We rent out pick-and-place cells, and we need our own pneumatic gripper for them: two fingers that slide in parallel, stay centred, and grip parts from outside or inside. Renters run these hard, at full pressure, with whatever jaws they've made, and nobody oils anything. Plan on 1,200 a year.

Total opening stroke is 28 mm. At 0.5 MPa each finger must push outwards with 247 N, the figure in our jaw charts, and inwards with at least 150 N, and the pair must hold a 1.6 kg part from outside. It has to do 60 full cycles a minute on dry air, anywhere from 0.1 to 0.6 MPa. I want no shake at the tips. Full pressure must be fine when the grip is 8 mm above the finger tips. Some jaws grip 20 mm beyond the tips, so tell me what pressure those can take. Expect oil mist and some dust. Without jaws and fittings, keep it within 125 mm along the travel, 65 deep and 180 tall, and under 2.1 kg. Between hires our workshop must be able to change every air seal with hand tools, without readjusting how the fingers run.

It must fit what we already own. The adaptor plate on top has a 42 mm spigot 3 mm high, four M6 screws on 48 x 36 (48 along the travel) and a 4 mm pin 26 mm from centre, also along the travel. Side brackets use two M8 screws 75 apart, 72.5 mm below the top face, front or back. Our jaws fit fingers 18 mm wide, 24 mm apart when closed, with two M8 screws each, running along the travel, 8 and 25 mm from the tip. Air fittings are M5. Our position switches need a slot 5.4 mm wide at the mouth, 6.2 mm wide inside and 4.4 mm deep.

# The design

**Getting 247 N out of the air**

The stroke is 14 mm a finger. The hard number is 247 N outwards at 0.5 MPa, so I size the cylinder for that and check the inward grip afterwards.

One piston should drive both fingers, because that keeps them centred without gears. I look at two ways to turn its motion through a right angle. A wedge is compact, but it slides under full load. With a 13 mm piston stroke its face stands 47 degrees to the axis, and at a friction of 0.1 it passes on 82%. A 40 mm bore would then give 238 N before any loss in the guide. A longer stroke buys the force back with height, but the sliding faces still wear into play. I choose two bell cranks, which turn on shafts and only slide a little at their pins.

Each crank has its pivot 21.5 mm from the piston axis and its finger pin 23.15 mm lower. The arms are square to each other and both are slotted, so the ratio stays 14 to 13 over the whole stroke. The swing is 16.8 degrees each way.

A 40 mm bore pushes with 1,257 mm² x 0.5 = 628 N. Each finger gets 628 x 13/28 = 292 N, or 248 N at an assumed efficiency of 85%. A 32 mm bore gives only 187 N with this linkage, even before losses. To recover that it needs about 20 mm of piston stroke and 33 mm arms, which push the pivots out to the M8 bracket screws.

Pushing the piston down opens the fingers, so the rod side does the closing. A 20 mm rod leaves 942 mm², which makes 471 N of pull and about 186 N a finger. A 25 mm rod would leave about 151 N, with nothing in hand. At 20 mm there is room for an 8.4 mm fork slot with 5.8 mm cheeks. The two levers push sideways on the rod equally and oppositely, so a 10 mm sintered bronze bush is enough.

At 0.6 MPa the thrust is 754 N, or 377 N a lever. At the ends of the swing the fork flank sees 377/cos 16.8° = 394 N. The inner forks are halved to 3.9 mm so that both take one pin. Each tine is 2.98 mm thick where the slot's round root begins, so the bending stress is 394 x 2.5/5.8 = 170 MPa, and perhaps 300 MPa with the notch. Case-hardened 16MnCr5 takes that, as it endures about 500 MPa in reversed bending. The pivot carries about 540 N on 6 x 8 mm, which is 11 MPa, so a greased hole on a hardened shaft needs no bush.

**Keeping the tips from shaking**

The grip acts 8 mm above the tip and the lever pushes 64.3 mm above it, so each finger carries 297 N x 56.3 mm = 16.7 N·m at 0.6 MPa. On a plain slide 39 mm long, greased at a friction of 0.1, that moment costs 22% of the force: 292 N falls to 226 N, and the clearance shows at the tips. So the fingers run on crossed rollers, preloaded until the play is gone.

Each finger has a row of five 6 mm rollers on both sides, bought in their cages. Taking the moment as a couple over 21 mm, half to each row, the worst roller sees 8,350/21/0.707 = 560 N. Sharing is never even, so I take 660 N as an estimate. It leaves out the preload, and without losses the lever's 350 N would reach it even with perfect sharing. I expect size 6 rollers to allow about 770 N working, to be confirmed with the supplier. The same estimate with a grip 20 mm beyond the tip is 990 N, so those jaws should run at no more than 0.45 MPa, which makes about 740 N.

One long rail for both fingers would tie their preloads together, so each finger gets its own pair, 43 x 13 x 11 mm. The rear rail bears on the guide's wall. A set screw pushes the front rail in, and three M4 class 12.9 screws at 5 N·m then lock it. Each clamps with 5/(0.18 x 0.004) = 6.9 kN. The outer two, 11.5 mm from the middle, resist turning with 2 x 0.12 x 6,900 x 0.0115 = 19 N·m. I estimate that the rollers ask 8 N·m, or 12 N·m with the longer jaws.

A cage is 35.4 mm long and moves 7 mm, so it stays on its rail between the guide's rib and a steel stop. If it creeps, a full stroke centres it.

**Two bodies, and what the shop does**

The switch slots run along the cylinder, while the lever room runs along the finger travel. One extrusion can't have both, so there are two 6063 bodies, a 61 x 48 mm cylinder on a 94 x 56 mm housing. At 1,200 a year extruded profiles save much of the milling. The barrel is hard anodised against wear. About 3 mm of wall remains behind the switch slots, where 0.6 MPa makes only 4 MPa. At the retaining ring's groove, outside the seals, it thins to 0.8 mm.

Guide, rails, fingers and levers are milled steel. Raceways and fork flanks are ground after hardening, and the jaw threads stay soft. Piston, cap and rod are turned. The end covers have thin walls, bosses and ribs, and at 2,400 a year they suit moulding in PA6-GF30. The bumpers are moulded TPU.

I buy the rollers, bush, pins, retaining ring, magnet strip and seals. The seals are FKM, for the oil mist and for ageing between hires. The piston seal is a low-friction ring, which matters at 0.1 MPa, where the pull is only 94 N. The gripper itself carries no cables; only your position switches and the pressure switch in the hose need them, to your cell's controller. Both M5 ports are on one side of the cylinder, clear above the housing, so the hoses don't move with the fingers.

**Putting it together and changing seals**

Dowel, bush and rod seal go into the cylinder first. The rod enters from below, cone first, so its fork never meets the seal. The piston comes from above and is bolted on, then the cap and its ring. The housing is screwed on from inside, and levers, shafts and guide follow. Fingers and cages go in last, then the preload is set and the covers close the ends.

The workshop first vents both ports by hand, or trapped air can throw the cap out. For the piston and cap seals, it then takes out the retaining ring, pulls the cap by an M3 screw and undoes the piston. For the rod seal it also removes the covers, drops the guide at mid-stroke with two M6 bolts, and undoes four M4 screws. The cylinder then lifts off the rod. The guide bolts pass between the rails, so the preload stays set.

**Against the brief**

- Stroke: met, 28 mm. Both levers share one pin, so the fingers stay centred.
- Outward force: 248 N worked out against 247 N. That rests on the 85%, so it is to be tested. If it falls short, the bore or the piston stroke must grow.
- Inward force: about 186 N against 150 N, to be tested on the same efficiency.
- 1.6 kg from outside at 0.5 MPa: met at rest by calculation, 2 x 0.1 x 186 = 37 N of friction against 16 N of weight. While the arm accelerates, to be tested. At 0.1 MPa friction alone won't hold it. An adjustable pressure switch therefore comes with each gripper. It sits in the hose to the lower port, after the throttle, and is set to 0.5 x 2 x 16/37 = 0.43 MPa, where friction is twice the weight. Your cell's controller must not lift 1.6 kg until it closes.
- 60 cycles a minute: two 13 mm strokes at 100 mm/s take 0.26 s of each second. To be tested with the check valves and the host's throttles.
- Start at 0.1 MPa on dry air, and grease life: to be tested.
- No shake: preload removes the play in the guide. Along the travel the forks leave 0.04 mm at each pin and each shaft 0.03 mm in its lever, which air pressure takes up. To be tested, also after wear.
- Full pressure, grip 8 mm above the tip: not shown yet, with 660 N against about 770 N a roller before preload. Preload and sharing must be worked out against the supplier's rating, then tested. If they exceed it, the rollers must be larger.
- Jaws 20 mm beyond the tip: 0.45 MPa for now, not 0.6. About 740 N is too close to 770 N for an estimate, so the same sum and test may lower it.
- Oil mist: FKM seals, to be tested. Dust: missed, since the guide has no wiper. Its slot is also open from below, beside the fingers. It needs a soft FKM boot that closes the slot around both fingers and clears your jaws. Its folds are still to be worked out: they must follow 14 mm a finger, and your upper jaw screws sit only 16 mm below the guide. So is its clamping, which must leave the guide bolts free. The boot's pull must fit within the 85%, to be tested.
- Size: met, 113 x 56 x 160 mm against 125 x 65 x 180 mm, open or closed.
- Mass: met. About 0.75 kg of aluminium, 1 kg of steel and 0.05 kg of the rest stay within my estimate of 1.9 kg, against 2.1 kg.
- Seal change: met with hand tools, though the rod seal takes much more dismantling than the others.
- Adaptor, brackets, jaws, fittings and switch slots: met, with the sizes as given.
- Volume: the processes suit 1,200 a year. Not costed.

Two more risks remain. Only air holds the grip, so with plain fittings a part drops if pressure is lost. Two M5 pilot-operated check valves therefore come with each gripper, one for each port. The ports are 25.5 mm apart, so the valves may be up to 24 mm across. Your fittings go into the valves, and each valve's pilot is teed to the other port's hose. The valve keeps the air in, and has a hand vent for freeing parts and for the workshop; its pressure loss must fit within the 85%, and that, holding time and release at 0.1 MPa are to be tested. And if one jaw takes the whole thrust at 0.6 MPa, as on a fixed part off centre, it overloads the rollers, with 2 x 660 = 1,320 N. A long jaw can then also shift the front rail, and the preload must then be set again. This stays open: either the guide gets larger rollers and a firmer rail seat, or your arm a compliant mount. Do your cells ever grip fixed parts?

The valves and the switch are bought fittings and aren't drawn. They keep parts from falling on people, so no gripper goes out without them, or before the valves have passed their tests. The model that follows doesn't have the boot yet, and that holds up its release too: the boot keeps your dust out of the rollers.

design.py (build123d, millimetres) builds the pieces and their assembly, and ends with product, the parts list, where each made piece names the folder of its shop programs. Its other words: bodies: what moves as one, the first standing still; joins: how the copies of a body hold; joints: a tree, each at 0 in the pose drawn; flexible: thin and springy; stops: copies that meet at the end of a range; loops: pins that close a linkage; couples: gears, screws, belts and cables; order: each copy with the way it comes from, and how far; show: about six seconds of the product at work; stands: false if it is held, hung or bolted down; mounted: what a wall, door or bench holds; along: threaded on before the wire is fixed; planet: wheels on a carrier; part_of: the larger machine; carries: the load of its use; yearly: how many are made in a year; spec: the ratings, loads, sizes and flows of such a product; drives: what moves each axis; tools: tool points with their payload. Part 1 of 2:

FILE: design.py
"""Double-acting parallel air gripper, bore 40, stroke 28, with a crossed-roller guide. Drawn closed."""
from math import atan, cos, degrees, radians, sin, sqrt, tan

from build123d import *


# Heights above the finger tips
GUIDE_Z = 41
ROLLER_Z = 48
HOUSING_Z = 55
PIVOT_Z = 87.5
CYLINDER_Z = 102

# Metric threads: pitch, tap drill, clearance hole
PITCH = {3: 0.5, 4: 0.7, 5: 0.8, 6: 1.0, 8: 1.25}
TAP_DRILL = {3: 2.5, 4: 3.3, 5: 4.2, 6: 5.0, 8: 6.8}
CLEARANCE = {3: 3.4, 4: 4.5, 5: 5.5, 6: 6.6}
DRILL_POINT = 140
LEAD_IN = 0.5
EDGE_BREAK = 0.3
PRESS = 0.02
RUNNING = 0.03

# Linkage: both lever arms are slotted and square to each other, so the ratio is the same all through the stroke
FINGER_STROKE = 14
PISTON_STROKE = 13
PIVOT_X = 21.5
FINGER_ARM = PIVOT_X * FINGER_STROKE / PISTON_STROKE
SWING = degrees(atan(PISTON_STROKE / 2 / PIVOT_X))
CENTRE_PIN_Z = PIVOT_Z + PISTON_STROKE / 2
FINGER_PIN_X = PIVOT_X - FINGER_STROKE / 2
FINGER_PIN_Z = PIVOT_Z - FINGER_ARM
PIN_D, PIN_L, PIN_EDGE = 6, 16, 0.6  # ISO 8734
PIN_SLIP, PIN_DRILL, KNOCK_OUT_D = 0.02, 5.8, 3
CLEVIS_W, CLEVIS_R = 8.4, 0.5

# Cylinder, from its lower face
CYL_W, CYL_D, CYL_H, CYL_R = 61, 48, 58, 5
# The back has the same switch grooves, label band and mounting holes as the front
BORE = 40
RECESS_D = 42  # H9, locates the gripper on its host
ANODISE_ROOM = 0.05  # recess and barrel are bored so much over size; the hard anodising takes half of it back
SWITCH_X, SWITCH_MOUTH, SWITCH_DEPTH = 14.2, 5.4, 4.4
SWITCH_W, SWITCH_LIP, SWITCH_R = 6.2, 1.2, 1.5  # undercut that keeps a switch in
FLOOR_H = 18
SPIGOT_D, SPIGOT_H, SPIGOT_PLAY = 26, 2.5, 0.06
ROD_HOLE_D = 21
BUSH_D, BUSH_L, BUSH_AT = 24, 10, 1
BUSH_OVERSIZE = 0.05  # its bore is E7 as sold, and closes by 0.03 to H7 when it is pressed in
ROD_SEAL_D, ROD_SEAL_H, ROD_SEAL_ROOM = 28, 4, 4.5  # in a groove of its own, on the pressure side of the bush
ROD_SEAL_AT = BUSH_AT + BUSH_L
RING_T, RING_GROOVE_D, RING_GROOVE_W = 1.75, 44.5, 1.85  # DIN 472 42 x 1.75
SEAL_RAMP_W, SEAL_RAMP_H = 0.4, 1.1  # 20 degree lead-in for the seals
CORNER_X, CORNER_Y = 24, 18
TOP_THREAD, TOP_THREAD_L = 6, 12  # M6 x 1 top mounting
HOST_PIN, HOST_PIN_L = (-26, 0), 5  # 4 H9 pin hole that clocks the gripper on its host
CYL_SCREW, CYL_SCREW_L, CYL_THREAD_L = 4, 20, 10
CYL_SCREW_X, CYL_SCREW_Y = 8.5, 17  # 1.5 d from the spigot's seat; with the guide off, a driver reaches them between the lever shafts
CYL_DOWEL = (-26, 12)  # clocks the cylinder on the housing
PORT_THREAD, PORT_THREAD_L, PORT_DRILL_L, PASSAGE_D = 5, 6, 8, 2  # M5 x 0.8 air ports

# Piston, from the underside of its disc; rod, from its forked end; cap
PISTON_D, PISTON_T = 39.8, 11
HUB_D, HUB_H, HUB_NECK_D, HUB_NECK_W = 28, 2, 27, 1
SEAL_FREE_D, SEAL_W = 40.8, 3.25
SEAL_GROOVE_D, SEAL_GROOVE_W, SEAL_GROOVE_AT = 31, 3.5, 1.5
MAGNET_D, MAGNET_ID, MAGNET_T, MAGNET_AT, MAGNET_GROOVE_W = 39, 33, 3, 6.3, 3.2
MAGNET_GAP = 1
BUMPER_D, BUMPER_ID, BUMPER_T, BUMPER_LIP = 35, 28.4, 2.5, 0.9
VENTS, VENT_W, VENT_DEPTH = 4, 2, 0.8
PISTON_SCREW, PISTON_SCREW_L, PISTON_CBORE_D, PISTON_CBORE_L = 6, 16, 11, 6.5
GASKET_ID, GASKET_CORD, GASKET_SEAT_D, GASKET_SEAT_L = 8, 1.5, 11, 1.15
ROD_D, ROD_PILOT, ROD_THREAD_L = 20, 3.5, 13
ROD_PIN_AT, ROD_SLOT_L, ROD_NOSE = 6.5, 16.8, 0.8
CAP_T, CAP_FLANGE_T, CAP_PLAY = 6, 1.5, 0.1
CAP_HUB_D, CAP_HUB_H, PULL_THREAD, PULL_THREAD_L = 12, 1.5, 3, 4
CAP_SEAL_ID, CAP_SEAL_CORD = 37.5, 1.5  # seals in the barrel, and passes the wider ring groove untouched
CAP_GROOVE_D, CAP_GROOVE_W, CAP_SEAL_AT = 37.7, 2.1, 2.1
CAP_AT = FLOOR_H + PISTON_STROKE + PISTON_T + 2 * BUMPER_T
RING_AT = CAP_AT + CAP_T
PORT_HEIGHTS = (FLOOR_H + 1.5, CAP_AT - 2)
PISTON_Z = CYLINDER_Z + CAP_AT - BUMPER_T - PISTON_T
ROD_Z = CENTRE_PIN_Z - ROD_PIN_AT
ROD_L = PISTON_Z - HUB_H + ROD_PILOT - ROD_Z

# Housing, from its lower edge
HOUSING_L, HOUSING_D, HOUSING_R = 94, 56, 1.5
HOUSING_H = CYLINDER_Z - HOUSING_Z
PIVOT_AT = PIVOT_Z - HOUSING_Z
BAND_FROM, BAND_TO, BAND_DEPTH = 7, 24.5, 1
MOUNT_X, MOUNT_THREAD = 37.5, 8  # M8 x 1.25 side mounting
MOUNT_THREAD_L = 16
SEAT_W, SEAT_H = 51.4, 4.5  # takes the guide
LUG_ROOM_W, LUG_ROOM_H = 20, 17
LEVER_ROOM_W, LEVER_ROOM_H, ROOM_R = 8.6, 42.5, 0.5
CYL_CBORE_D, CYL_SCREW_GRIP = 8, 12
LOCK_SCREW, LOCK_SCREW_L, LOCK_Y, LOCK_THREAD_FROM = 5, 10, 16, 17
DOWEL_D, DOWEL_L, DOWEL_IN = 4, 12, 8  # ISO 2338
DOWEL_SEAT_L, DOWEL_DRILL, DOWEL_CHIP_ROOM = 5, 3.8, 2
SPIGOT_SEAT_L, ROD_ROOM_D, ROD_ROOM_L = 5.5, 22, 30.5
LABEL_W, LABEL_H, LABEL_T, LABEL_R = 24, 15, 0.1, 0.5

# Guide and rails, from their lower faces. Each finger has its own two rails, so its own preload
GUIDE_L, GUIDE_D = 93.6, 55
GUIDE_H = HOUSING_Z + SEAT_H - GUIDE_Z
GUIDE_SHOULDER = HOUSING_Z - GUIDE_Z - 0.2
TONGUE_W = 51
WINDOW_L, WINDOW_W, WINDOW_R = 37, 19, 4.5
CHANNEL_H, CHANNEL_R = 13, 3.2
RIB_W = 13  # between the rails: it takes the guide bolts and stops the cages
RAIL_L, RAIL_W, RAIL_H, RAIL_Y, RAIL_ADJUST, RAIL_R = 43, 13, 11, 10, 0.2, 3.5
RAIL_X, RAIL_Z = (RIB_W + RAIL_L) / 2, GUIDE_Z + CHANNEL_H - RAIL_H
GUIDE_BOLT, GUIDE_BOLT_L, GUIDE_BOLT_Y, GUIDE_THREAD_L = 6, 25, 20.5, 15
GUIDE_CBORE_D, GUIDE_CBORE_L = 10.5, 6.5
RAIL_SCREW, RAIL_SCREW_L, RAIL_SCREW_PITCH, RAIL_SCREW_Y = 4, 14, 11.5, 18.5  # class 12.9, tightened to 5 N m on a dry rail seat
RAIL_CBORE_D, RAIL_CBORE_L, RAIL_CBORE_R = 8.5, 2, 0.5  # open to the rail's back; the heads lie flush with the guide
PRELOAD_SCREW, PRELOAD_SCREW_L, PRELOAD_X = 4, 4, 25  # each presses a front rail onto its rollers
PRELOAD_AT, RACE_AT = ROLLER_Z - GUIDE_Z, ROLLER_Z - RAIL_Z
CHANNEL_Y = RAIL_Y + RAIL_W

# Finger, from the middle of its tip; +x is outward
FINGER_T, FINGER_W, CLOSED_GAP = 14, 18, 24
FINGER_X = (CLOSED_GAP + FINGER_T) / 2
JAW_THREAD, JAW_HOLE_AT, JAW_PITCH = 8, 8, 17  # M8 x 1.25 for the user's jaws
SLIDE_IN, SLIDE_OUT, SLIDE_FROM, SLIDE_TO, ROOT_R = 18, 21, 42.5, 53.5, 3.5
LUG_R, LUG_MOUTH, CLEVIS_FROM = 6.5, 1, 58
LUG_X, LUG_TOP = FINGER_PIN_X - FINGER_X, FINGER_PIN_Z + LUG_R
SLIDE_L, SLIDE_X = SLIDE_IN + SLIDE_OUT, (SLIDE_OUT - SLIDE_IN) / 2

# Caged crossed rollers in 90 degree grooves, and their stops
# A cage never leaves its rail: it travels between the guide's rib and the stop, and each full stroke centres it again
ROLLER_D, ROLLER_L, ROLLER_EDGE, ROLLER_PITCH, ROLLERS = 6, 5.8, 0.3, 7, 5
CAGE_L, CAGE_BAR, CAGE_FIN_T, CAGE_FIN_H, CAGE_PLAY = 35.4, 5.6, 0.7, 10, 0.08
CAGE_X = RAIL_X - FINGER_STROKE / 4
ROLLER_Y = (FINGER_W / 2 + RAIL_Y) / 2
ROLLER_PRELOAD = 0.002
VEE_DEPTH = ROLLER_D / sqrt(2) - (RAIL_Y - ROLLER_Y) - ROLLER_PRELOAD
RELIEF_W, RELIEF_DEPTH = 1, 4
MOUTH_DEPTH, MOUTH_OUT = VEE_DEPTH + LEAD_IN, 0.8  # a 90 degree cone, set so far beyond each end, leads the rollers in
STOP_W, STOP_FROM, STOP_TO, STOP_T, STOP_R = 45, -4, 9.5, 1.5, 1  # heights from the roller line
STOP_SCREW, STOP_SCREW_L, STOP_SCREW_Y, STOP_THREAD_L = 3, 5, 17, 4.5

# Lever, from its pivot, and its shaft
LEVER_T, LEVER_FILLET = 8, 4
FORK_W, FORK_R, FORK_SLOT, FORK_ROOT = 12, 1.5, 6.04, 20  # the ground flanks run out behind the centre pin, deepest at mid-stroke
ROD_FORK_TIP, FINGER_FORK_TIP = 25, 26.5
LAP_FROM, LAP_T, LAP_R = 14, 3.9, 1  # the two rod forks lie side by side
SHAFT_D, SHAFT_L = 6, 55.5
NECK_D, NECK_W = 5, 5  # seat of the set screw

# End cover, from the middle of its rim
COVER_W = HOUSING_D - 0.5  # stays behind the mounting faces
COVER_H, COVER_T, COVER_R = 60.5, 9.5, 2
COVER_BAND, COVER_TAPER, COVER_EDGE_R = 2, 9, 0.5
COVER_Z = CYLINDER_Z - COVER_H / 2
COVER_SCREW_Y, COVER_SCREW_Z = 19, (62.5, 94)
COVER_WALL, DRAFT, RIB_T = 1.6, 1, 1
BOSS_D, BOSS_CBORE_D, BOSS_FLOOR = 8.4, 6, 4
COVER_SCREW, COVER_SCREW_L, COVER_THREAD_L = 3, 10, 7
RAIL_NOTCH_W, RAIL_NOTCH_DEPTH = 47, 3  # takes the ends of the rails
SLIDE_NOTCH_W = 20  # the open slide runs into it

BASE = (Align.CENTER, Align.CENTER, Align.MIN)
HANGING = (Align.CENTER, Align.CENTER, Align.MAX)
SIDES = (1, -1)
CORNERS = [(i * CORNER_X, j * CORNER_Y) for i, j in ((1, 1), (-1, 1), (-1, -1), (1, -1))]
CYL_SCREWS = [(i * CYL_SCREW_X, j * CYL_SCREW_Y) for j in SIDES for i in (j, -j)]
GUIDE_BOLTS = [(0, j * GUIDE_BOLT_Y) for j in SIDES]
ROWS = [(i, j) for i in SIDES for j in SIDES]  # right rear, right front, left rear, left front
RAIL_HOLES = (0, -RAIL_SCREW_PITCH, RAIL_SCREW_PITCH)
RAIL_SCREWS = [(i * RAIL_X + x, j * RAIL_SCREW_Y) for i, j in ROWS for x in RAIL_HOLES]
DOWELS = [(i * (RAIL_X + RAIL_SCREW_PITCH / 2), RAIL_SCREW_Y) for i in SIDES]
LOCK_SCREWS = [(i * PIVOT_X, i * LOCK_Y) for i in SIDES]
COVER_BOSSES = [(j * COVER_SCREW_Y, z - COVER_Z) for j in SIDES for z in COVER_SCREW_Z]
ROLLER_SEATS = [((n - (ROLLERS - 1) / 2) * ROLLER_PITCH, -45 * (-1) ** n) for n in range(ROLLERS)]  # place and tilt in a cage
JAW_HOLES = (JAW_HOLE_AT, JAW_HOLE_AT + JAW_PITCH)


def point_length(d):
    return d / 2 / tan(radians(DRILL_POINT / 2))


def drill_depth(thread, length):
    """A blind hole is drilled three pitches deeper than its thread."""
    return length + 3 * PITCH[thread]


def bore(at, into, *steps, mouth=0.0, point=False):
    """The room of a stepped hole. Each step is a diameter and the depth at which it ends."""
    first, (last, end) = steps[0][0], steps[-1]
    outline, depth = [(0, 0)] + [(first / 2 + mouth, 0)] * bool(mouth), mouth
    for d, to in steps:
        outline += [(d / 2, depth), (d / 2, to)]
        depth = to
    with BuildPart(mode=Mode.PRIVATE) as room:
        with BuildSketch(Plane.XZ):
            Polygon(*outline, (0, end + point * point_length(last)), align=None)
        revolve(axis=Axis.Z)
    return Plane(at, z_dir=into) * room.part


def tapped(at, into, thread, length):
    """The room of a blind tapped hole."""
    return bore(at, into, (thread, length), (TAP_DRILL[thread], drill_depth(thread, length)), point=True)


def dowel_hole(at, into, fit, length):
    """The room of a blind reamed hole, by fit wider than its dowel."""
    return bore(at, into, (DOWEL_D + fit, length), (DOWEL_DRILL, length + DOWEL_CHIP_ROOM), mouth=EDGE_BREAK, point=True)


def pin_seat(x, z, width, mouth):
    """The room of a clevis pin. It slips through the front cheek and is pressed onto a shoulder in the rear one, which lies on the anvil."""
    shoulder = (width + PIN_L) / 2
    return bore((x, -width / 2, z), (0, 1, 0), (PIN_D + PIN_SLIP, width / 2), (PIN_D - PRESS, shoulder - LEAD_IN),
                (PIN_DRILL, shoulder), (KNOCK_OUT_D, width), mouth=mouth)


def raceway_mouth(x, y, z, way):
    """The room of the lead-in at one end of a raceway."""
    cone = Cone(MOUTH_DEPTH, 0, MOUTH_DEPTH, align=BASE, mode=Mode.PRIVATE)
    return Plane((x, y, z), x_dir=(x, 0, 0), z_dir=(0, way, 0)) * cone


def raceway(y, z, way):
    """Section of a 90 degree groove with its grinding relief, sunk into the face at y."""
    half = [(0, VEE_DEPTH), (VEE_DEPTH - RELIEF_W / 2, RELIEF_W / 2), (RELIEF_DEPTH, RELIEF_W / 2)]
    return [(y + way * u, z - way * v) for u, v in half] + [(y + way * u, z + way * v) for u, v in half[::-1]]


def make_clevis(depth, mouth):
    """Section of the slot that takes a lever: a lead-in at y = 0, and a rounded floor at that depth."""
    with BuildSketch(mode=Mode.PRIVATE) as clevis:
        half = [(CLEVIS_W / 2 + mouth, 0), (CLEVIS_W / 2, mouth), (CLEVIS_W / 2, depth)]
        Polygon(*half, *[(-x, y) for x, y in half[::-1]], align=None)
        fillet(clevis.vertices().group_by(Axis.Y)[-1], CLEVIS_R)
    return clevis.sketch


def make_cylinder_profile():
    with BuildSketch() as profile:
        RectangleRounded(CYL_W, CYL_D, CYL_R)
        with BuildSketch(mode=Mode.PRIVATE) as groove:
            flare = SWITCH_LIP + (SWITCH_W - SWITCH_MOUTH) / 2
            half = [(SWITCH_W / 2, -SWITCH_DEPTH), (SWITCH_W / 2, -flare), (SWITCH_MOUTH / 2, -SWITCH_LIP), (SWITCH_MOUTH / 2, 0)]
            Polygon(*half, *[(-x, y) for x, y in half[::-1]], align=None)
            fillet(groove.vertices().group_by(Axis.Y)[0], SWITCH_R)
        with PolarLocations(0, 2), Locations(*[(i * SWITCH_X, CYL_D / 2) for i in SIDES]):
            add(groove.sketch, mode=Mode.SUBTRACT)
    return profile.sketch


def cylinder_bore():
    """Radius and height down the bore: recess, cap shoulder, barrel, the lip over the rod seal, bush seat."""
    recess, barrel, lip = (RECESS_D + ANODISE_ROOM) / 2, (BORE + ANODISE_ROOM) / 2, BUSH_D / 2 + EDGE_BREAK
    return [
        (recess + LEAD_IN, CYL_H), (recess, CYL_H - LEAD_IN), (recess, RING_AT - CAP_FLANGE_T),
        (barrel + SEAL_RAMP_W, RING_AT - CAP_FLANGE_T), (barrel, RING_AT - CAP_FLANGE_T - SEAL_RAMP_H), (barrel, FLOOR_H),
        (lip + LEAD_IN, FLOOR_H), (lip, FLOOR_H - LEAD_IN), (lip, ROD_SEAL_AT),
        (BUSH_D / 2, ROD_SEAL_AT - EDGE_BREAK), (BUSH_D / 2, BUSH_AT), (ROD_HOLE_D / 2, BUSH_AT),
    ]


def make_cylinder():
    with BuildPart() as cylinder:
        with BuildSketch():
            RectangleRounded(CYL_W, CYL_D, CYL_R)
        extrude(amount=CYL_H)
        chamfer(cylinder.faces().filter_by(Axis.Z).edges(), EDGE_BREAK)
        extrude(make_cylinder_profile(), CYL_H, mode=Mode.INTERSECT)
        Cylinder((SPIGOT_D - SPIGOT_PLAY) / 2, SPIGOT_H, align=HANGING)
        chamfer(cylinder.edges().group_by(Axis.Z)[0], LEAD_IN)
        with BuildSketch(Plane.XZ):
            Polygon((0, CYL_H), *cylinder_bore(), (ROD_HOLE_D / 2, -SPIGOT_H), (0, -SPIGOT_H), align=None)
        revolve(axis=Axis.Z, mode=Mode.SUBTRACT)
        with Locations((0, 0, RING_AT)):
            Cylinder(RING_GROOVE_D / 2, RING_GROOVE_W, align=BASE, mode=Mode.SUBTRACT)
        with Locations((0, 0, ROD_SEAL_AT)):
            Cylinder(ROD_SEAL_D / 2, ROD_SEAL_ROOM, align=BASE, mode=Mode.SUBTRACT)
        # The host's screws and pin above, the housing's below
        for x, y in CORNERS:
            add(tapped((x, y, CYL_H), (0, 0, -1), TOP_THREAD, TOP_THREAD_L), mode=Mode.SUBTRACT)
        add(dowel_hole((*HOST_PIN, CYL_H), (0, 0, -1), PIN_SLIP, HOST_PIN_L), mode=Mode.SUBTRACT)
        for x, y in CYL_SCREWS:
            add(tapped((x, y, 0), (0, 0, 1), CYL_SCREW, CYL_THREAD_L), mode=Mode.SUBTRACT)
        add(dowel_hole((*CYL_DOWEL, 0), (0, 0, 1), -PRESS, DOWEL_IN), mode=Mode.SUBTRACT)
        # The lower port closes the fingers, the upper one opens them
        for z in PORT_HEIGHTS:
            port = (CYL_W / 2, 0, z), (-1, 0, 0)
            add(bore(*port, (PORT_THREAD, PORT_THREAD_L), (TAP_DRILL[PORT_THREAD], PORT_DRILL_L), point=True), mode=Mode.SUBTRACT)
            add(bore(*port, (PASSAGE_D, CYL_W / 2)), mode=Mode.SUBTRACT)
    return cylinder.part


def make_housing_profile(seat_h=SEAT_H):
    side = HOUSING_D / 2
    with BuildSketch() as profile:
        half = [
            (LEVER_ROOM_W / 2, LEVER_ROOM_H), (LEVER_ROOM_W / 2, LUG_ROOM_H), (LUG_ROOM_W / 2, LUG_ROOM_H),
            (LUG_ROOM_W / 2, seat_h), (SEAT_W / 2, seat_h), (SEAT_W / 2, 0), (side, 0),
            (side, BAND_FROM), (side - BAND_DEPTH, BAND_FROM + BAND_DEPTH),
            (side - BAND_DEPTH, BAND_TO - BAND_DEPTH), (side, BAND_TO), (side, HOUSING_H),
        ]
        Polygon(*half, *[(-y, z) for y, z in half[::-1]], align=None)
        fillet(profile.vertices().group_by(Axis.Y)[-1], HOUSING_R)
        fillet(profile.vertices().filter_by(lambda v: abs(v.X) <= LUG_ROOM_W / 2 and v.Y > SEAT_H), ROOM_R)
        fillet(profile.vertices().filter_by(lambda v: abs(v.X) > SEAT_W / 2 + 1 and v.Y < 1), ROOM_R)
    return profile.sketch


def make_housing():
    up = (0, 0, 1)
    with BuildPart() as housing:
        extrude(Plane.YZ * make_housing_profile(), HOUSING_L / 2, both=True)
        # Cylinder spigot, dowel and screws
        add(bore((0, 0, HOUSING_H), (0, 0, -1), (SPIGOT_D, SPIGOT_SEAT_L), (ROD_ROOM_D, ROD_ROOM_L), mouth=LEAD_IN), mode=Mode.SUBTRACT)
        add(dowel_hole((*CYL_DOWEL, HOUSING_H), (0, 0, -1), RUNNING, DOWEL_SEAT_L), mode=Mode.SUBTRACT)
        for x, y in CYL_SCREWS:
            add(bore((x, y, 0), up, (CYL_CBORE_D, HOUSING_H - CYL_SCREW_GRIP), (CLEARANCE[CYL_SCREW], HOUSING_H)), mode=Mode.SUBTRACT)
        # Lever shafts and their set screws
        for x, y in LOCK_SCREWS:
            for j in SIDES:
                add(bore((x, j * HOUSING_D / 2, PIVOT_AT), (0, -j, 0), (SHAFT_D, HOUSING_D / 2), mouth=EDGE_BREAK), mode=Mode.SUBTRACT)
            add(bore((x, y, 0), up, (CLEARANCE[LOCK_SCREW], LOCK_THREAD_FROM), (LOCK_SCREW, PIVOT_AT)), mode=Mode.SUBTRACT)
        # Guide bolts and dowels
        for x, y in GUIDE_BOLTS:
            add(tapped((x, y, SEAT_H), up, GUIDE_BOLT, GUIDE_THREAD_L), mode=Mode.SUBTRACT)
        for x, y in DOWELS:
            add(dowel_hole((x, y, SEAT_H), up, -PRESS, DOWEL_IN), mode=Mode.SUBTRACT)
        # Mounting holes front and back, cover screws at both ends
        for i in SIDES:
            for j in SIDES:
                add(tapped((i * MOUNT_X, j * HOUSING_D / 2, PIVOT_AT), (0, -j, 0), MOUNT_THREAD, MOUNT_THREAD_L), mode=Mode.SUBTRACT)
                for z in COVER_SCREW_Z:
                    add(tapped((i * HOUSING_L / 2, j * COVER_SCREW_Y, z - HOUSING_Z), (-i, 0, 0), COVER_SCREW, COVER_THREAD_L), mode=Mode.SUBTRACT)
    return housing.part


def make_guide():
    with BuildPart() as guide:
        Box(GUIDE_L, GUIDE_D, GUIDE_SHOULDER, align=BASE)
        Box(GUIDE_L, TONGUE_W, GUIDE_H, align=BASE)
        chamfer(guide.edges().filter_by(Axis.X).group_by(Axis.Z)[0], EDGE_BREAK)
        chamfer(guide.edges().filter_by(Axis.X).group_by(Axis.Z)[-1], EDGE_BREAK)
        # The rear rails bear on their wall; the front ones have room to be set
        with BuildSketch():
            with Locations(*[(i * (RIB_W + GUIDE_L) / 2, -RAIL_ADJUST / 2) for i in SIDES]):
                RectangleRounded(GUIDE_L, 2 * CHANNEL_Y + RAIL_ADJUST, CHANNEL_R)
            Rectangle(GUIDE_L, WINDOW_W)
        extrude(amount=CHANNEL_H, mode=Mode.SUBTRACT)
        with BuildSketch():
            with Locations(*[(i * PIVOT_X, 0) for i in SIDES]):
                RectangleRounded(WINDOW_L, WINDOW_W, WINDOW_R)
            with Locations(*RAIL_SCREWS):
                Circle(RAIL_SCREW / 2)
        extrude(amount=GUIDE_H, mode=Mode.SUBTRACT)
        for x, y in GUIDE_BOLTS:
            add(bore((x, y, 0), (0, 0, 1), (GUIDE_CBORE_D, GUIDE_CBORE_L), (CLEARANCE[GUIDE_BOLT], GUIDE_H)), mode=Mode.SUBTRACT)
        for x, y in DOWELS:
            add(bore((x, y, GUIDE_H), (0, 0, -1), (DOWEL_D + RUNNING, GUIDE_H), mouth=EDGE_BREAK), mode=Mode.SUBTRACT)
        for i in SIDES:
            add(bore((i * PRELOAD_X, -GUIDE_D / 2, PRELOAD_AT), (0, 1, 0), (PRELOAD_SCREW, GUIDE_D / 2 - CHANNEL_Y), mouth=EDGE_BREAK), mode=Mode.SUBTRACT)
    return guide.part


def make_rail_profile():
    with BuildSketch() as profile:
        Rectangle(RAIL_L, RAIL_W, align=(Align.CENTER, Align.MIN))
        fillet(profile.vertices().group_by(Axis.Y)[-1], RAIL_R)
    return profile.sketch


def make_rail():
    with BuildPart() as rail:
        extrude(make_rail_profile(), RAIL_H)
        chamfer(rail.edges().group_by(Axis.Z)[-1], EDGE_BREAK)
        with BuildSketch(Plane.YZ):
            Polygon(*raceway(0, RACE_AT, 1), align=None)
        extrude(amount=RAIL_L, both=True, mode=Mode.SUBTRACT)
        with Locations(*[(x, RAIL_SCREW_Y - RAIL_Y) for x in RAIL_HOLES]):
            Hole(CLEARANCE[RAIL_SCREW] / 2)
        with BuildPart(mode=Mode.SUBTRACT) as head_seats:
            with BuildSketch():
                with Locations(*[(x, 0) for x in RAIL_HOLES]):
                    SlotCenterPoint((0, RAIL_W), (0, RAIL_SCREW_Y - RAIL_Y), RAIL_CBORE_D)
            extrude(amount=RAIL_CBORE_L)
            fillet(head_seats.edges().group_by(Axis.Z)[-1], RAIL_CBORE_R)
        for i in SIDES:
            add(raceway_mouth(i * (RAIL_L / 2 + MOUTH_OUT), 0, RACE_AT, 1), mode=Mode.SUBTRACT)
            add(tapped((i * RAIL_L / 2, STOP_SCREW_Y - RAIL_Y, RACE_AT), (-i, 0, 0), STOP_SCREW, STOP_THREAD_L), mode=Mode.SUBTRACT)
    return rail.part


def make_finger_profile():
    standing = (Align.CENTER, Align.MIN)
    with BuildSketch() as profile:
        Rectangle(FINGER_T, SLIDE_FROM, align=standing)
        chamfer(profile.vertices().group_by(Axis.Y)[0], LEAD_IN)
        with Locations((SLIDE_X, SLIDE_FROM)):
            Rectangle(SLIDE_L, SLIDE_TO - SLIDE_FROM, align=standing)
        with Locations((LUG_X, SLIDE_TO)):
            Rectangle(2 * LUG_R, FINGER_PIN_Z - SLIDE_TO, align=standing)
        with Locations((LUG_X, FINGER_PIN_Z)):
            Circle(LUG_R)
        roots = profile.vertices().filter_by_position(Axis.Y, SLIDE_FROM - 1, SLIDE_TO + 1)
        fillet(roots.filter_by(lambda v: abs(v.X - SLIDE_X) < SLIDE_L / 2 - 1), ROOT_R)
    return profile.sketch


def make_finger():
    with BuildPart() as finger:
        extrude(Plane.XZ * make_finger_profile(), FINGER_W / 2, both=True)
        chamfer(finger.faces().filter_by(Axis.Y).edges(), EDGE_BREAK)
        with BuildSketch(Plane.YZ):
            for j in SIDES:
                Polygon(*raceway(j * FINGER_W / 2, ROLLER_Z, -j), align=None)
            with Locations((0, LUG_TOP)):
                add(make_clevis(LUG_TOP - CLEVIS_FROM, LUG_MOUTH), rotation=180)
            with Locations(*[(0, z) for z in JAW_HOLES]):
                Circle(JAW_THREAD / 2)
        extrude(amount=SLIDE_L, both=True, mode=Mode.SUBTRACT)
        add(pin_seat(LUG_X, FINGER_PIN_Z, FINGER_W, EDGE_BREAK), mode=Mode.SUBTRACT)
        for i, j in ROWS:
            add(raceway_mouth(SLIDE_X + i * (SLIDE_L / 2 + MOUTH_OUT), j * FINGER_W / 2, ROLLER_Z, -j), mode=Mode.SUBTRACT)
    return finger.part


def make_roller_stop():
    """Closes the outer ends of two rails' raceways; the slide passes under its bridge."""
    with BuildPart() as stop:
        with BuildSketch() as plate:
            half = [(WINDOW_W / 2, RAIL_H - RACE_AT), (WINDOW_W / 2, STOP_FROM), (STOP_W / 2, STOP_FROM), (STOP_W / 2, STOP_TO)]
            Polygon(*half, *[(-x, y) for x, y in half[::-1]], align=None)
            fillet(plate.vertices(), STOP_R)
            with Locations(*[(j * STOP_SCREW_Y, 0) for j in SIDES]):
                Circle(CLEARANCE[STOP_SCREW] / 2, mode=Mode.SUBTRACT)
        extrude(amount=STOP_T)
    return stop.part


def make_lever_profile():
    """A bell crank: the arm along -x takes the centre pin, the arm along -y the finger pin."""
    half = FORK_W / 2
    with BuildSketch() as profile:
        Polygon((half, half), (-ROD_FORK_TIP, half), (-ROD_FORK_TIP, -half), (-half, -half),
                (-half, -FINGER_FORK_TIP), (half, -FINGER_FORK_TIP), align=None)
        fillet(profile.vertices().filter_by(lambda v: min(v.X, v.Y) < -FORK_ROOT), FORK_R)
        fillet(profile.vertices().sort_by_distance((-half, -half))[0], LEVER_FILLET)
        fillet(profile.vertices().sort_by_distance((half, half))[0], half)
    return profile.sketch


def make_lever():
    with BuildPart() as lever:
        extrude(make_lever_profile(), LEVER_T)
        with BuildSketch(Plane.XZ):
            with Locations((-LAP_FROM, LAP_T)):
                RectangleRounded(ROD_FORK_TIP, LEVER_T, LAP_R, align=(Align.MAX, Align.MIN))
        extrude(amount=FORK_W, both=True, mode=Mode.SUBTRACT)
        with BuildSketch():
            for angle, tip in ((180, ROD_FORK_TIP), (270, FINGER_FORK_TIP)):
                with Locations(Rot(0, 0, angle)):
                    SlotCenterPoint((tip, 0), (FORK_ROOT, 0), FORK_SLOT)
                    mouth = FORK_SLOT / 2 + LEAD_IN
                    Polygon((tip - mouth, 0), (tip, -mouth), (tip, mouth), align=None)
        extrude(amount=LEVER_T, mode=Mode.SUBTRACT)
        Hole(SHAFT_D / 2)
        chamfer(lever.edges(Select.LAST).filter_by(GeomType.CIRCLE), EDGE_BREAK)
    return lever.part


def make_lever_shaft():
    with BuildPart() as shaft:
        Cylinder((SHAFT_D - RUNNING) / 2, SHAFT_L)
        chamfer(shaft.edges().filter_by(GeomType.CIRCLE), EDGE_BREAK)
        with BuildSketch(Plane.XY.offset(LOCK_Y)):
            Circle(SHAFT_D)
            Circle(NECK_D / 2, mode=Mode.SUBTRACT)
        extrude(amount=NECK_W / 2, both=True, mode=Mode.SUBTRACT)
    return shaft.part


def make_piston():
    with BuildPart() as piston:
        Cylinder(PISTON_D / 2, PISTON_T, align=BASE)
        chamfer(piston.edges().filter_by(GeomType.CIRCLE), LEAD_IN)
        with Locations((0, 0, -HUB_H)):
            Cylinder(HUB_D / 2, PISTON_T + 2 * HUB_H, align=BASE)
        rims = piston.edges().group_by(Axis.Z)
        chamfer(rims[0] + rims[-1], EDGE_BREAK)
        with BuildSketch(Plane.XZ):
            for d, at, width in ((SEAL_GROOVE_D, SEAL_GROOVE_AT, SEAL_GROOVE_W), (MAGNET_ID, MAGNET_AT, MAGNET_GROOVE_W),
                                 (HUB_NECK_D, -HUB_NECK_W, HUB_NECK_W), (HUB_NECK_D, PISTON_T, HUB_NECK_W)):
                with Locations((d / 2, at)):
                    Rectangle((BORE - d) / 2, width, align=Align.MIN)
        revolve(axis=Axis.Z, mode=Mode.SUBTRACT)
        add(bore((0, 0, -HUB_H), (0, 0, 1), (ROD_D, ROD_PILOT), (GASKET_SEAT_D, ROD_PILOT + GASKET_SEAT_L), mouth=EDGE_BREAK), mode=Mode.SUBTRACT)
        add(bore((0, 0, PISTON_T + HUB_H), (0, 0, -1), (PISTON_CBORE_D, PISTON_CBORE_L), (CLEARANCE[PISTON_SCREW], PISTON_T)), mode=Mode.SUBTRACT)
    return piston.part


def make_bumper():
    """Its lip snaps behind the piston's hub; the vents let the air onto the whole piston at the end of the stroke."""
    with BuildPart() as bumper:
        Cylinder(BUMPER_D / 2, BUMPER_T, align=BASE)
        with Locations((0, 0, BUMPER_T)):
            CounterBoreHole(HUB_NECK_D / 2, BUMPER_ID / 2, BUMPER_T - BUMPER_LIP)
            with PolarLocations(BUMPER_D / 2, VENTS, 180 / VENTS):
                Box(BUMPER_D / 2, VENT_W, VENT_DEPTH, align=HANGING, mode=Mode.SUBTRACT)
    return bumper.part


def make_rod():
    with BuildPart() as rod:
        # The cone at the piston's end opens the rod seal from behind its lip
        with BuildSketch(Plane.XZ):
            r = (ROD_D - RUNNING) / 2
            Polygon((0, 0), (r, 0), (r, ROD_L - SEAL_RAMP_H), (r - SEAL_RAMP_W, ROD_L), (0, ROD_L), align=None)
        revolve(axis=Axis.Z)
        chamfer(rod.edges().group_by(Axis.Z)[0], ROD_NOSE)
        extrude(Plane.YZ * make_clevis(ROD_SLOT_L, LEAD_IN), ROD_D, both=True, mode=Mode.SUBTRACT)
        add(pin_seat(0, ROD_PIN_AT, ROD_D, ROD_NOSE), mode=Mode.SUBTRACT)
        add(tapped((0, 0, ROD_L), (0, 0, -1), PISTON_SCREW, ROD_THREAD_L), mode=Mode.SUBTRACT)
    return rod.part


def make_cap():
    with BuildPart() as cap:
        with Locations((0, 0, CAP_T)):
            Cylinder((RECESS_D - CAP_PLAY) / 2, CAP_FLANGE_T, align=HANGING)
        chamfer(cap.edges().filter_by(GeomType.CIRCLE), EDGE_BREAK)
        Cylinder((BORE - CAP_PLAY) / 2, CAP_T, align=BASE)
        chamfer(cap.edges().group_by(Axis.Z)[0], EDGE_BREAK)
        # A screw in the hub draws the cap out when the seals are changed
        Cylinder(CAP_HUB_D / 2, CAP_T + CAP_HUB_H, align=BASE)
        chamfer(cap.edges().group_by(Axis.Z)[-1], EDGE_BREAK)
        add(tapped((0, 0, CAP_T + CAP_HUB_H), (0, 0, -1), PULL_THREAD, PULL_THREAD_L), mode=Mode.SUBTRACT)
        with BuildSketch(Plane.XY.offset(CAP_SEAL_AT)):
            Circle(RECESS_D)
            Circle(CAP_GROOVE_D / 2, mode=Mode.SUBTRACT)
        extrude(amount=CAP_GROOVE_W / 2, both=True, mode=Mode.SUBTRACT)
    return cap.part


def make_cover_envelope():
    """The end cover before it is hollowed: a band at the rim, tapered sides and four sunk screw holes."""
    with BuildPart() as envelope:
        with BuildSketch():
            RectangleRounded(COVER_W, COVER_H, COVER_R)
        extrude(amount=COVER_BAND, taper=DRAFT)
        extrude(envelope.faces().sort_by(Axis.Z)[-1], COVER_T - COVER_BAND, taper=COVER_TAPER)
        fillet(envelope.edges().group_by(Axis.Z)[-1], COVER_EDGE_R)
        lean = tan(radians(DRAFT))
        with Locations(*COVER_BOSSES):
            Cone(CLEARANCE[COVER_SCREW] / 2, CLEARANCE[COVER_SCREW] / 2 + COVER_T * lean, COVER_T, align=BASE, mode=Mode.SUBTRACT)
            with Locations((0, 0, BOSS_FLOOR)):
                Cone(BOSS_CBORE_D / 2, BOSS_CBORE_D / 2 + COVER_T * lean, COVER_T, align=BASE, mode=Mode.SUBTRACT)
    return envelope.part


def make_end_cover():
    depth = COVER_T - COVER_WALL
    spread = depth * tan(radians(DRAFT))
    with BuildPart() as cover:
        add(make_cover_envelope())
        with BuildPart(mode=Mode.SUBTRACT) as room:
            with BuildSketch():
                RectangleRounded(COVER_W - 2 * COVER_WALL, COVER_H - 2 * COVER_WALL, COVER_WALL)
            extrude(amount=COVER_BAND, taper=DRAFT)
            extrude(room.faces().sort_by(Axis.Z)[-1], depth - COVER_BAND, taper=COVER_TAPER)
            # Two ribs tie the screw bosses to the side walls
            with BuildSketch(Plane.YZ):
                with Locations(*[(z - COVER_Z, 0) for z in COVER_SCREW_Z]):
                    Polygon((-RIB_T / 2, 0), (RIB_T / 2, 0), (RIB_T / 2 + spread, depth), (-RIB_T / 2 - spread, depth), align=None)
            extrude(amount=COVER_W / 2, both=True, mode=Mode.SUBTRACT)
            with Locations(*COVER_BOSSES):
                Cone(BOSS_D / 2, BOSS_D / 2 + spread, depth, align=BASE, mode=Mode.SUBTRACT)
            fillet(room.edges().group_by(Axis.Z)[-1], COVER_EDGE_R)
        for width, reach in ((RAIL_NOTCH_W, RAIL_NOTCH_DEPTH), (SLIDE_NOTCH_W, depth)):
            with BuildSketch():
                with Locations((0, -COVER_H / 2)):
                    Rectangle(width, 5 * COVER_WALL)
            extrude(amount=reach, taper=3 * DRAFT, mode=Mode.SUBTRACT)
    return cover.part


# Bought parts


def make_rod_bush():
    """Drawn as sold."""
    with BuildPart() as bush:
        Cylinder(BUSH_D / 2 + PRESS, BUSH_L, align=BASE)
        Hole((ROD_D + BUSH_OVERSIZE) / 2)
        chamfer(bush.edges().filter_by(GeomType.CIRCLE), EDGE_BREAK)
    return bush.part


def make_magnet():
    """A strip, bent into the piston's groove."""
    with BuildPart() as magnet:
        Cylinder(MAGNET_D / 2, MAGNET_T, align=BASE)
        Hole(MAGNET_ID / 2)
        with Locations((-MAGNET_D / 2, 0)):
            Box(MAGNET_D, MAGNET_GAP, MAGNET_T, align=BASE, mode=Mode.SUBTRACT)
    return magnet.part


def make_o_ring(inner, cord):
    with BuildPart() as ring:
        Torus((inner + cord) / 2, cord / 2)
    return ring.part


def make_rod_seal():
    """A U-cup, drawn free: its lips spread into the rod and the wall, and face the pressure."""
    inner, outer, spread, lip = ROD_D / 2, ROD_SEAL_D / 2, 0.3, 1.1
    with BuildPart() as seal:
        with BuildSketch(Plane.XZ):
            Polygon((inner, 0), (outer, 0), (outer + spread, ROD_SEAL_H), (outer + spread - lip, ROD_SEAL_H),
                    ((inner + outer) / 2, ROD_SEAL_H / 2), (inner - spread + lip, ROD_SEAL_H), (inner - spread, ROD_SEAL_H), align=None)
        revolve(axis=Axis.Z)
    return seal.part


def make_piston_seal():
    """A double-acting Z ring, drawn free: two opposed grooves make it a soft spring, and its crown holds the grease."""
    height, crown_r, groove_w, groove_depth = (SEAL_FREE_D - SEAL_GROOVE_D) / 2, 1, 0.7, 2.2
    with BuildPart() as seal:
        with BuildSketch(Plane.XZ):
            with Locations((SEAL_GROOVE_D / 2 + height / 2, 0)):
                RectangleRounded(height, SEAL_W, crown_r)
                with Locations(*[(i * height / 6, i * (SEAL_W - groove_depth) / 2) for i in SIDES]):
                    Rectangle(groove_w, groove_depth, mode=Mode.SUBTRACT)
        revolve(axis=Axis.Z)
    return seal.part


def make_roller_cage():
    """A square bar that runs in the raceways and holds each roller at its tilt; the fin keeps the rollers in their pockets."""
    pocket = make_pin(ROLLER_D + CAGE_PLAY, ROLLER_L + CAGE_PLAY, ROLLER_EDGE)
    with BuildPart() as cage:
        Box(CAGE_L, CAGE_BAR, CAGE_BAR, rotation=(45, 0, 0))
        chamfer(cage.faces().filter_by(Axis.X).edges(), LEAD_IN)
        Box(CAGE_L, CAGE_FIN_T, CAGE_FIN_H)
        with Locations(*[Pos(x, 0, 0) * Rot(tilt, 0, 0) for x, tilt in ROLLER_SEATS]):
            add(pocket, mode=Mode.SUBTRACT)
    return cage.part


def make_retaining_ring():
    back, tips, lug_d, eye_d, gap_angle = 4.1, 2.3, 5.9, 2.5, 16
    eye_r = (RING_GROOVE_D - lug_d) / 2 - EDGE_BREAK
    with BuildPart() as ring:
        with BuildSketch():
            Circle(RING_GROOVE_D / 2)
            with Locations((0, (tips - back) / 2)):
                Circle((RING_GROOVE_D - back - tips) / 2, mode=Mode.SUBTRACT)
            gap = RECESS_D * tan(radians(gap_angle))
            Polygon((0, 0), (-gap, -RECESS_D), (gap, -RECESS_D), align=None, mode=Mode.SUBTRACT)
            with PolarLocations(eye_r, 2, 270 - gap_angle, 4 * gap_angle):
                Circle(lug_d / 2)
                Circle(eye_d / 2, mode=Mode.SUBTRACT)
        extrude(amount=RING_T)
    return ring.part


def make_pin(d, length, edge, align=Align.CENTER):
    with BuildPart() as pin:
        Cylinder(d / 2, length, align=align)
        chamfer(pin.edges().filter_by(GeomType.CIRCLE), edge)
    return pin.part


def make_screw(kind, d, length):
    """ISO 4762 cap, ISO 7380 button or ISO 4026 set screw."""
    head_d, head_h, key = {
        "cap": {3: (5.5, 3, 2.5), 4: (7, 4, 3), 6: (10, 6, 5)},
        "button": {3: (5.7, 1.65, 2)},
        "set": {4: (0, 0, 2), 5: (0, 0, 2.5)},
    }[kind][d]
    with BuildPart() as screw:
        Cylinder(d / 2, length, align=HANGING)
        chamfer(screw.edges().group_by(Axis.Z)[0], min(0.12 * d, 0.6))
        if head_h:
            Cylinder(head_d / 2, head_h, align=BASE)
            fillet(screw.edges().group_by(Axis.Z)[-1], head_h * (0.85 if kind == "button" else 0.1))
        with BuildSketch(Plane.XY.offset(head_h)):
            RegularPolygon(key / 2, 6, major_radius=False)
        extrude(amount=-0.6 * key, mode=Mode.SUBTRACT)
    return screw.part


def make_label():
    with BuildPart() as label:
        with BuildSketch():
            RectangleRounded(LABEL_W, LABEL_H, LABEL_R)
        extrude(amount=LABEL_T)
    return label.part


def copies(name, first, last=None):
    """Names of the copies 1 to first, or first to last."""
    return [f"{name}-{n}" for n in (range(first, last + 1) if last else range(1, first + 1))]

if __name__ == "__main__":
    # The left half is the right half, turned about the rod
    halves = [Rot(0, 0, 0), Rot(0, 0, 180)]
    from_below = Rot(180, 0, 0)
    outward = Plane.YZ.location
    finger_at = [half * Pos(FINGER_X, 0, 0) for half in halves]
    facing = dict(zip(SIDES, halves))
    cage_at = [Pos(i * CAGE_X, j * ROLLER_Y, ROLLER_Z) * facing[j] for i, j in ROWS]
    stop_at = [half * Pos(RAIL_X + RAIL_L / 2, 0, ROLLER_Z) * outward for half in halves]
    cover_at = [half * Pos(HOUSING_L / 2, 0, COVER_Z) * outward for half in halves]

    rail, finger, roller_stop = make_rail(), make_finger(), make_roller_stop()
    lever, lever_shaft, end_cover = make_lever(), make_lever_shaft(), make_end_cover()
    roller, roller_cage = make_pin(ROLLER_D, ROLLER_L, ROLLER_EDGE), make_roller_cage()
    finger_pin = make_pin(PIN_D, PIN_L, PIN_EDGE)
    dowel = make_pin(DOWEL_D, DOWEL_L, 0.4, BASE)
    bumper = make_bumper()
    cylinder_screw = make_screw("cap", CYL_SCREW, CYL_SCREW_L)
    guide_bolt = make_screw("cap", GUIDE_BOLT, GUIDE_BOLT_L)
    rail_screw = make_screw("cap", RAIL_SCREW, RAIL_SCREW_L)
    cover_screw = make_screw("cap", COVER_SCREW, COVER_SCREW_L)
    stop_screw = make_screw("button", STOP_SCREW, STOP_SCREW_L)
    lock_screw = make_screw("set", LOCK_SCREW, LOCK_SCREW_L)
    preload_screw = make_screw("set", PRELOAD_SCREW, PRELOAD_SCREW_L)

    assembly = Compound(children=[
        Location((0, 0, HOUSING_Z)) * make_housing(),  # Housing-1
        Location((0, 0, CYLINDER_Z)) * make_cylinder(),  # Cylinder-1
        *[Pos(x, y, CYLINDER_Z - CYL_SCREW_GRIP) * from_below * cylinder_screw for x, y in CYL_SCREWS],  # Cylinder screw
        Location((*CYL_DOWEL, CYLINDER_Z + DOWEL_IN - DOWEL_L)) * dowel,  # Cylinder dowel-1
        Location((0, 0, CYLINDER_Z + ROD_SEAL_AT)) * make_rod_seal(),  # Rod seal-1
        Location((0, 0, CYLINDER_Z + BUSH_AT)) * make_rod_bush(),  # Rod bush-1
        Location((0, 0, CYLINDER_Z + CAP_AT)) * make_cap(),  # Cap-1
        Location((0, 0, CYLINDER_Z + CAP_AT + CAP_SEAL_AT)) * make_o_ring(CAP_SEAL_ID, CAP_SEAL_CORD),  # Cap seal-1
        Location((0, 0, CYLINDER_Z + RING_AT)) * make_retaining_ring(),  # Retaining ring-1
        Location((0, 0, PISTON_Z)) * make_piston(),  # Piston-1
        Location((0, 0, PISTON_Z + SEAL_GROOVE_AT + SEAL_GROOVE_W / 2)) * make_piston_seal(),  # Piston seal-1
        Location((0, 0, PISTON_Z + MAGNET_AT)) * make_magnet(),  # Magnet-1
        Location((0, 0, PISTON_Z + PISTON_T)) * bumper,  # Bumper-1
        Location((0, 0, PISTON_Z)) * from_below * bumper,  # Bumper-2
        Location((0, 0, PISTON_Z + PISTON_T + HUB_H - PISTON_CBORE_L)) * make_screw("cap", PISTON_SCREW, PISTON_SCREW_L),  # Piston screw-1
        Location((0, 0, ROD_Z + ROD_L + GASKET_SEAT_L / 2)) * make_o_ring(GASKET_ID, GASKET_CORD),  # Piston gasket-1
        Location((0, 0, ROD_Z)) * make_rod(),  # Rod-1
        Location((0, 0, CENTRE_PIN_Z), (90, 0, 0)) * make_pin(PIN_D, PIN_L, PIN_EDGE),  # Centre pin-1
        *[half * Pos(PIVOT_X, LEVER_T / 2, PIVOT_Z) * Rot(90, 0, -SWING) * lever for half in halves],  # Lever
        *[half * Pos(PIVOT_X, 0, PIVOT_Z) * Rot(-90, 0, 0) * lever_shaft for half in halves],  # Lever shaft
        *[Pos(x, y, PIVOT_Z - NECK_D / 2 - LOCK_SCREW_L) * from_below * lock_screw for x, y in LOCK_SCREWS],  # Shaft set screw
        Location((0, 0, GUIDE_Z)) * make_guide(),  # Guide-1
        *[Pos(x, y, HOUSING_Z + SEAT_H + DOWEL_IN - DOWEL_L) * dowel for x, y in DOWELS],  # Guide dowel
        *[Pos(i * RAIL_X, j * RAIL_Y, RAIL_Z) * facing[j] * rail for i, j in ROWS],  # Rail
        *[Pos(x, y, RAIL_Z + RAIL_CBORE_L) * from_below * rail_screw for x, y in RAIL_SCREWS],  # Rail screw
        *[Pos(x, y, GUIDE_Z + GUIDE_CBORE_L) * from_below * guide_bolt for x, y in GUIDE_BOLTS],  # Guide bolt
        *[Pos(i * PRELOAD_X, -CHANNEL_Y - PRELOAD_SCREW_L, ROLLER_Z) * Rot(90, 0, 0) * preload_screw for i in SIDES],  # Preload screw
        *[at * finger for at in finger_at],  # Finger
        *[at * Pos(LUG_X, 0, FINGER_PIN_Z) * Rot(90, 0, 0) * finger_pin for at in finger_at],  # Finger pin
        *[at * roller_cage for at in cage_at],  # Roller cage
        *[at * Pos(x, 0, 0) * Rot(tilt, 0, 0) * roller for at in cage_at for x, tilt in ROLLER_SEATS],  # Roller
        *[at * roller_stop for at in stop_at],  # Roller stop
        *[at * Pos(j * STOP_SCREW_Y, 0, STOP_T) * stop_screw for at in stop_at for j in SIDES],  # Stop screw
        *[at * end_cover for at in cover_at],  # End cover
        *[at * Pos(x, y, BOSS_FLOOR) * cover_screw for at in cover_at for x, y in COVER_BOSSES],  # Cover screw
        Location((0, BAND_DEPTH - HOUSING_D / 2, HOUSING_Z + (BAND_FROM + BAND_TO) / 2), (90, 0, 0)) * make_label(),  # Label-1
    ])

UP, DOWN, FRONT = [0, 0, 1], [0, 0, -1], [0, -1, 0]
HANDS = (("right", 1, 1), ("left", -1, 2))  # name, side, copy number
CAGES = [(2 * n - (j > 0), hand, s, n, j) for hand, s, n in HANDS for j in SIDES]  # copy number of cage and rail, its finger, rear or front
ROLLING = [(k, *cage, *seat) for cage in CAGES for k, seat in enumerate(ROLLER_SEATS, ROLLERS * (cage[0] - 1) + 1)]
LEAN, RISE = sin(radians(SWING)), cos(radians(SWING))
THRUST, PEAK_THRUST, OPENING_GRIP = 628, 754, 247
CAGE_STRIP = f"crossed-roller bearing cage strip, {ROLLERS} rollers {ROLLER_D} x {ROLLER_L}, 60 HRC"
FKM = {"material": "rubber FKM", "finish": "black rubber"}
BLACK = {"finish": "blackened steel"}

product = {
    "name": "Pneumatic parallel gripper, bore 40, stroke 28",
    "yearly": 1200,
    "pieces": {
        "Housing": {"folder": "housing", "material": "aluminium 6063-T6", "finish": "anodised aluminium"},
        "Cylinder": {"folder": "cylinder", "material": "aluminium 6063-T6", "finish": "anodised aluminium"},
        "Cap": {"folder": "cap", "material": "aluminium 6061-T6", "finish": "anodised aluminium"},
        "Piston": {"folder": "piston", "material": "aluminium 6061-T6", "finish": "anodised aluminium"},
        "Rod": {"folder": "rod", "material": "stainless steel 303", "finish": "stainless steel"},
        "Lever": {"folder": "lever", "material": "case-hardening steel 16MnCr5", **BLACK},
        "Lever shaft": {"folder": "lever_shaft", "material": "bearing steel 100Cr6", **BLACK},
        "Guide": {"folder": "guide", "material": "steel C45", **BLACK},
        "Rail": {"folder": "rail", "material": "case-hardening steel 16MnCr5", **BLACK},
        "Finger": {"folder": "finger", "material": "case-hardening steel 16MnCr5", **BLACK},
        "Roller stop": {"folder": "roller_stop", "material": "stainless steel 304", "finish": "stainless steel"},
        "End cover": {"folder": "end_cover", "material": "PA6-GF30", "finish": "black plastic"},
        "Bumper": {"folder": "bumper", "material": "TPU", "finish": "#d8b860 rubber"},
        "Roller": {"bought": CAGE_STRIP, "material": "bearing steel 100Cr6", "finish": "steel"},
        "Roller cage": {"bought": CAGE_STRIP, "material": "acetal (POM)", "finish": "white plastic"},
        "Centre pin": {"bought": f"hardened dowel pin ISO 8734 {PIN_D} x {PIN_L}", "material": "bearing steel 100Cr6", "finish": "steel"},
        "Finger pin": {"bought": f"hardened dowel pin ISO 8734 {PIN_D} x {PIN_L}", "material": "bearing steel 100Cr6", "finish": "steel"},
        "Guide dowel": {"bought": f"ISO2338 {DOWEL_D}x{DOWEL_L}"},
        "Cylinder dowel": {"bought": f"ISO2338 {DOWEL_D}x{DOWEL_L}"},
        "Rod bush": {"bought": f"oiled sintered bronze bush {ROD_D} E7 x {BUSH_D} r7 x {BUSH_L}", "material": "sintered bronze", "finish": "bronze"},
        "Rod seal": {"bought": f"pneumatic U-cup rod seal {ROD_D} x {ROD_SEAL_D} x {ROD_SEAL_H}, FKM", **FKM},
        "Piston seal": {"bought": f"low-friction pneumatic Z-ring piston seal {BORE} x {SEAL_GROOVE_D} x {SEAL_W}, FKM", **FKM},
        "Piston gasket": {"bought": f"ORING {GASKET_ID}x{GASKET_CORD}", **FKM},
        "Cap seal": {"bought": f"ORING {CAP_SEAL_ID}x{CAP_SEAL_CORD}", **FKM},
        "Retaining ring": {"bought": "internal circlip DIN 472 42 x 1.75", "material": "spring steel", "flexible": True, **BLACK},
        "Magnet": {"bought": "rubber-bonded ferrite magnet strip 3 x 3, cut to 112", "material": "rubber NBR", "finish": "brown rubber", "grams": 3.7},
        "Label": {"bought": "self-adhesive polyester label 24 x 15", "material": "PET", "finish": "white plastic"},
        "Piston screw": {"bought": f"ISO4762 M{PISTON_SCREW}x{PISTON_SCREW_L}"},
        "Cylinder screw": {"bought": f"ISO4762 M{CYL_SCREW}x{CYL_SCREW_L}"},
        "Guide bolt": {"bought": f"ISO4762 M{GUIDE_BOLT}x{GUIDE_BOLT_L}", **BLACK},
        "Rail screw": {"bought": f"ISO4762 M{RAIL_SCREW}x{RAIL_SCREW_L}", **BLACK},
        "Cover screw": {"bought": f"ISO4762 M{COVER_SCREW}x{COVER_SCREW_L}", **BLACK},
        "Stop screw": {"bought": f"ISO7380 M{STOP_SCREW}x{STOP_SCREW_L}"},
        "Shaft set screw": {"bought": f"ISO4026 M{LOCK_SCREW}x{LOCK_SCREW_L}", **BLACK},
        "Preload screw": {"bought": f"ISO4026 M{PRELOAD_SCREW}x{PRELOAD_SCREW_L}", **BLACK},
    },
    "bodies": {
        "body": ["Housing-1"],
        "piston": ["Piston-1", "Piston seal-1", "Magnet-1", *copies("Bumper", 2), "Piston screw-1", "Piston gasket-1", "Rod-1", "Centre pin-1"],
        **{f"{hand} lever": [f"Lever-{n}"] for hand, s, n in HANDS},
        **{f"{hand} finger": [f"Finger-{n}", f"Finger pin-{n}"] for hand, s, n in HANDS},
        **{f"cage {c}": [f"Roller cage-{c}"] for c, *_ in CAGES},
        **{f"roller {k}": [f"Roller-{k}"] for k, *_ in ROLLING},
    },
    # Every screw is locked with adhesive at its final tightening
    "joins": [
        ["Rod bush-1", "Cylinder-1", "press"],
        ["Centre pin-1", "Rod-1", "press"],
        *[[name, "Piston-1", "snap"] for name in copies("Bumper", 2)],
        ["Cylinder dowel-1", "Cylinder-1", "press"],
        *[[name, "Housing-1", "press"] for name in copies("Guide dowel", 2)],
        *[[f"Finger pin-{n}", f"Finger-{n}", "press"] for hand, s, n in HANDS],
        ["Label-1", "Housing-1", "glue"],
    ],
    "joints": [
        {"name": "piston", "type": "slide", "on": "body", "moves": "piston", "at": [0, 0, CYLINDER_Z + FLOOR_H], "axis": DOWN, "range": [0, PISTON_STROKE]},
        *[{"name": f"{hand} lever", "type": "hinge", "on": "body", "moves": f"{hand} lever",
           "at": [s * PIVOT_X, 0, PIVOT_Z], "axis": [0, -s, 0], "range": [0, 2 * SWING]} for hand, s, n in HANDS],
        *[{"name": f"{hand} finger", "type": "slide", "on": "body", "moves": f"{hand} finger",
           "at": [s * FINGER_X, 0, ROLLER_Z], "axis": [s, 0, 0], "range": [0, FINGER_STROKE]} for hand, s, n in HANDS],
        *[{"name": f"cage {c}", "type": "slide", "on": "body", "moves": f"cage {c}",
           "at": [s * CAGE_X, j * ROLLER_Y, ROLLER_Z], "axis": [s, 0, 0], "range": [0, FINGER_STROKE / 2]} for c, hand, s, n, j in CAGES],
        *[{"name": f"roller {k}", "type": "hinge", "on": f"cage {c}", "moves": f"roller {k}", "at": [s * CAGE_X + j * x, j * ROLLER_Y, ROLLER_Z],
           "axis": [0, -j * sin(radians(tilt)), cos(radians(tilt))]} for k, c, hand, s, n, j, x, tilt in ROLLING],
    ],
    "loops": [
        *[{"between": [f"{hand} lever", "piston"], "type": "slot", "at": [0, 0, CENTRE_PIN_Z],
           "axis": [0, 1, 0], "along": [-s * RISE, 0, LEAN]} for hand, s, n in HANDS],
        *[{"between": [f"{hand} lever", f"{hand} finger"], "type": "slot", "at": [s * FINGER_PIN_X, 0, FINGER_PIN_Z],
           "axis": [0, 1, 0], "along": [-s * LEAN, 0, -RISE]} for hand, s, n in HANDS],
    ],
    # The preloaded rollers carry their cage half as far as the slide; they are bearings and drive nothing
    "couples": [
        *[{"follows": f"cage {c}", "drive": f"{hand} finger", "ratio": 0.5, "friction": True, "planet": True,
           "between": [f"Roller-{ROLLERS * c}", f"Rail-{c}"]} for c, hand, s, n, j in CAGES],
        *[{"follows": f"roller {k}", "drive": f"{hand} finger", "ratio": degrees(s * j / ROLLER_D), "friction": True, "planet": True,
           "between": [f"Roller-{k}", f"Finger-{n}"]} for k, c, hand, s, n, j, x, tilt in ROLLING],
    ],
    # The bumpers give up to 0.5 before the piston's hubs land; levers, slides and cages have room for that
    "stops": [
        {"joint": "piston", "at": 0, "between": ["Bumper-1", "Cap-1"]},
        {"joint": "piston", "at": PISTON_STROKE, "between": ["Bumper-2", "Cylinder-1"]},
    ],
    # Supply: air at 0.1 to 0.6 MPa from the host's 5/2 valve to the two M5 ports. Thrust is rated at 0.5 MPa, peak at 0.6.
    # There are no electrics: position switches for the grooves are the user's option, and the stop circuit is the host's.
    "drives": [{"joint": "piston", "by": ["Cylinder-1", "Piston-1"], "rated": THRUST, "peak": PEAK_THRUST, "speed": 100, "brake": False}],
    "tools": [{"on": "Finger-1", "at": [CLOSED_GAP / 2, 0, JAW_HOLE_AT + JAW_PITCH / 2], "payload_kg": 1.6}],
    # Greased for life at assembly, so the air needs no oil: NLGI 2 lithium grease on barrel, rod and seals,
    # and the same with an extreme-pressure additive on forks, pins, lever shafts and raceways. The end covers come off to renew it.
    "order": [
        {"put": ["Cylinder-1"]},
        {"put": ["Cylinder dowel-1"], "from": DOWN, "travel": 15},
        # The bush is pressed in on an m5 sizing mandrel; the greased seal is folded into its groove, lips up, and hooks out the same way
        {"put": ["Rod bush-1"], "from": UP, "travel": 65},
        {"put": ["Rod seal-1"], "from": UP, "travel": 55},
        # The rod comes from below, cone first, so its fork never meets the seal
        {"group": "rod", "steps": [{"put": ["Rod-1"]}, {"put": ["Centre pin-1"], "from": FRONT, "travel": 30}]},
        {"put": ["@rod"], "from": DOWN, "travel": 45},
        {"group": "piston", "steps": [
            {"put": ["Piston-1"]},
            {"put": ["Piston gasket-1"], "from": DOWN, "travel": 10},
            {"put": ["Piston seal-1"], "from": DOWN, "travel": 12},
            {"put": ["Magnet-1"], "from": UP, "travel": 12},
            {"put": ["Bumper-1"], "from": UP, "travel": 8},
            {"put": ["Bumper-2"], "from": DOWN, "travel": 8},
        ]},
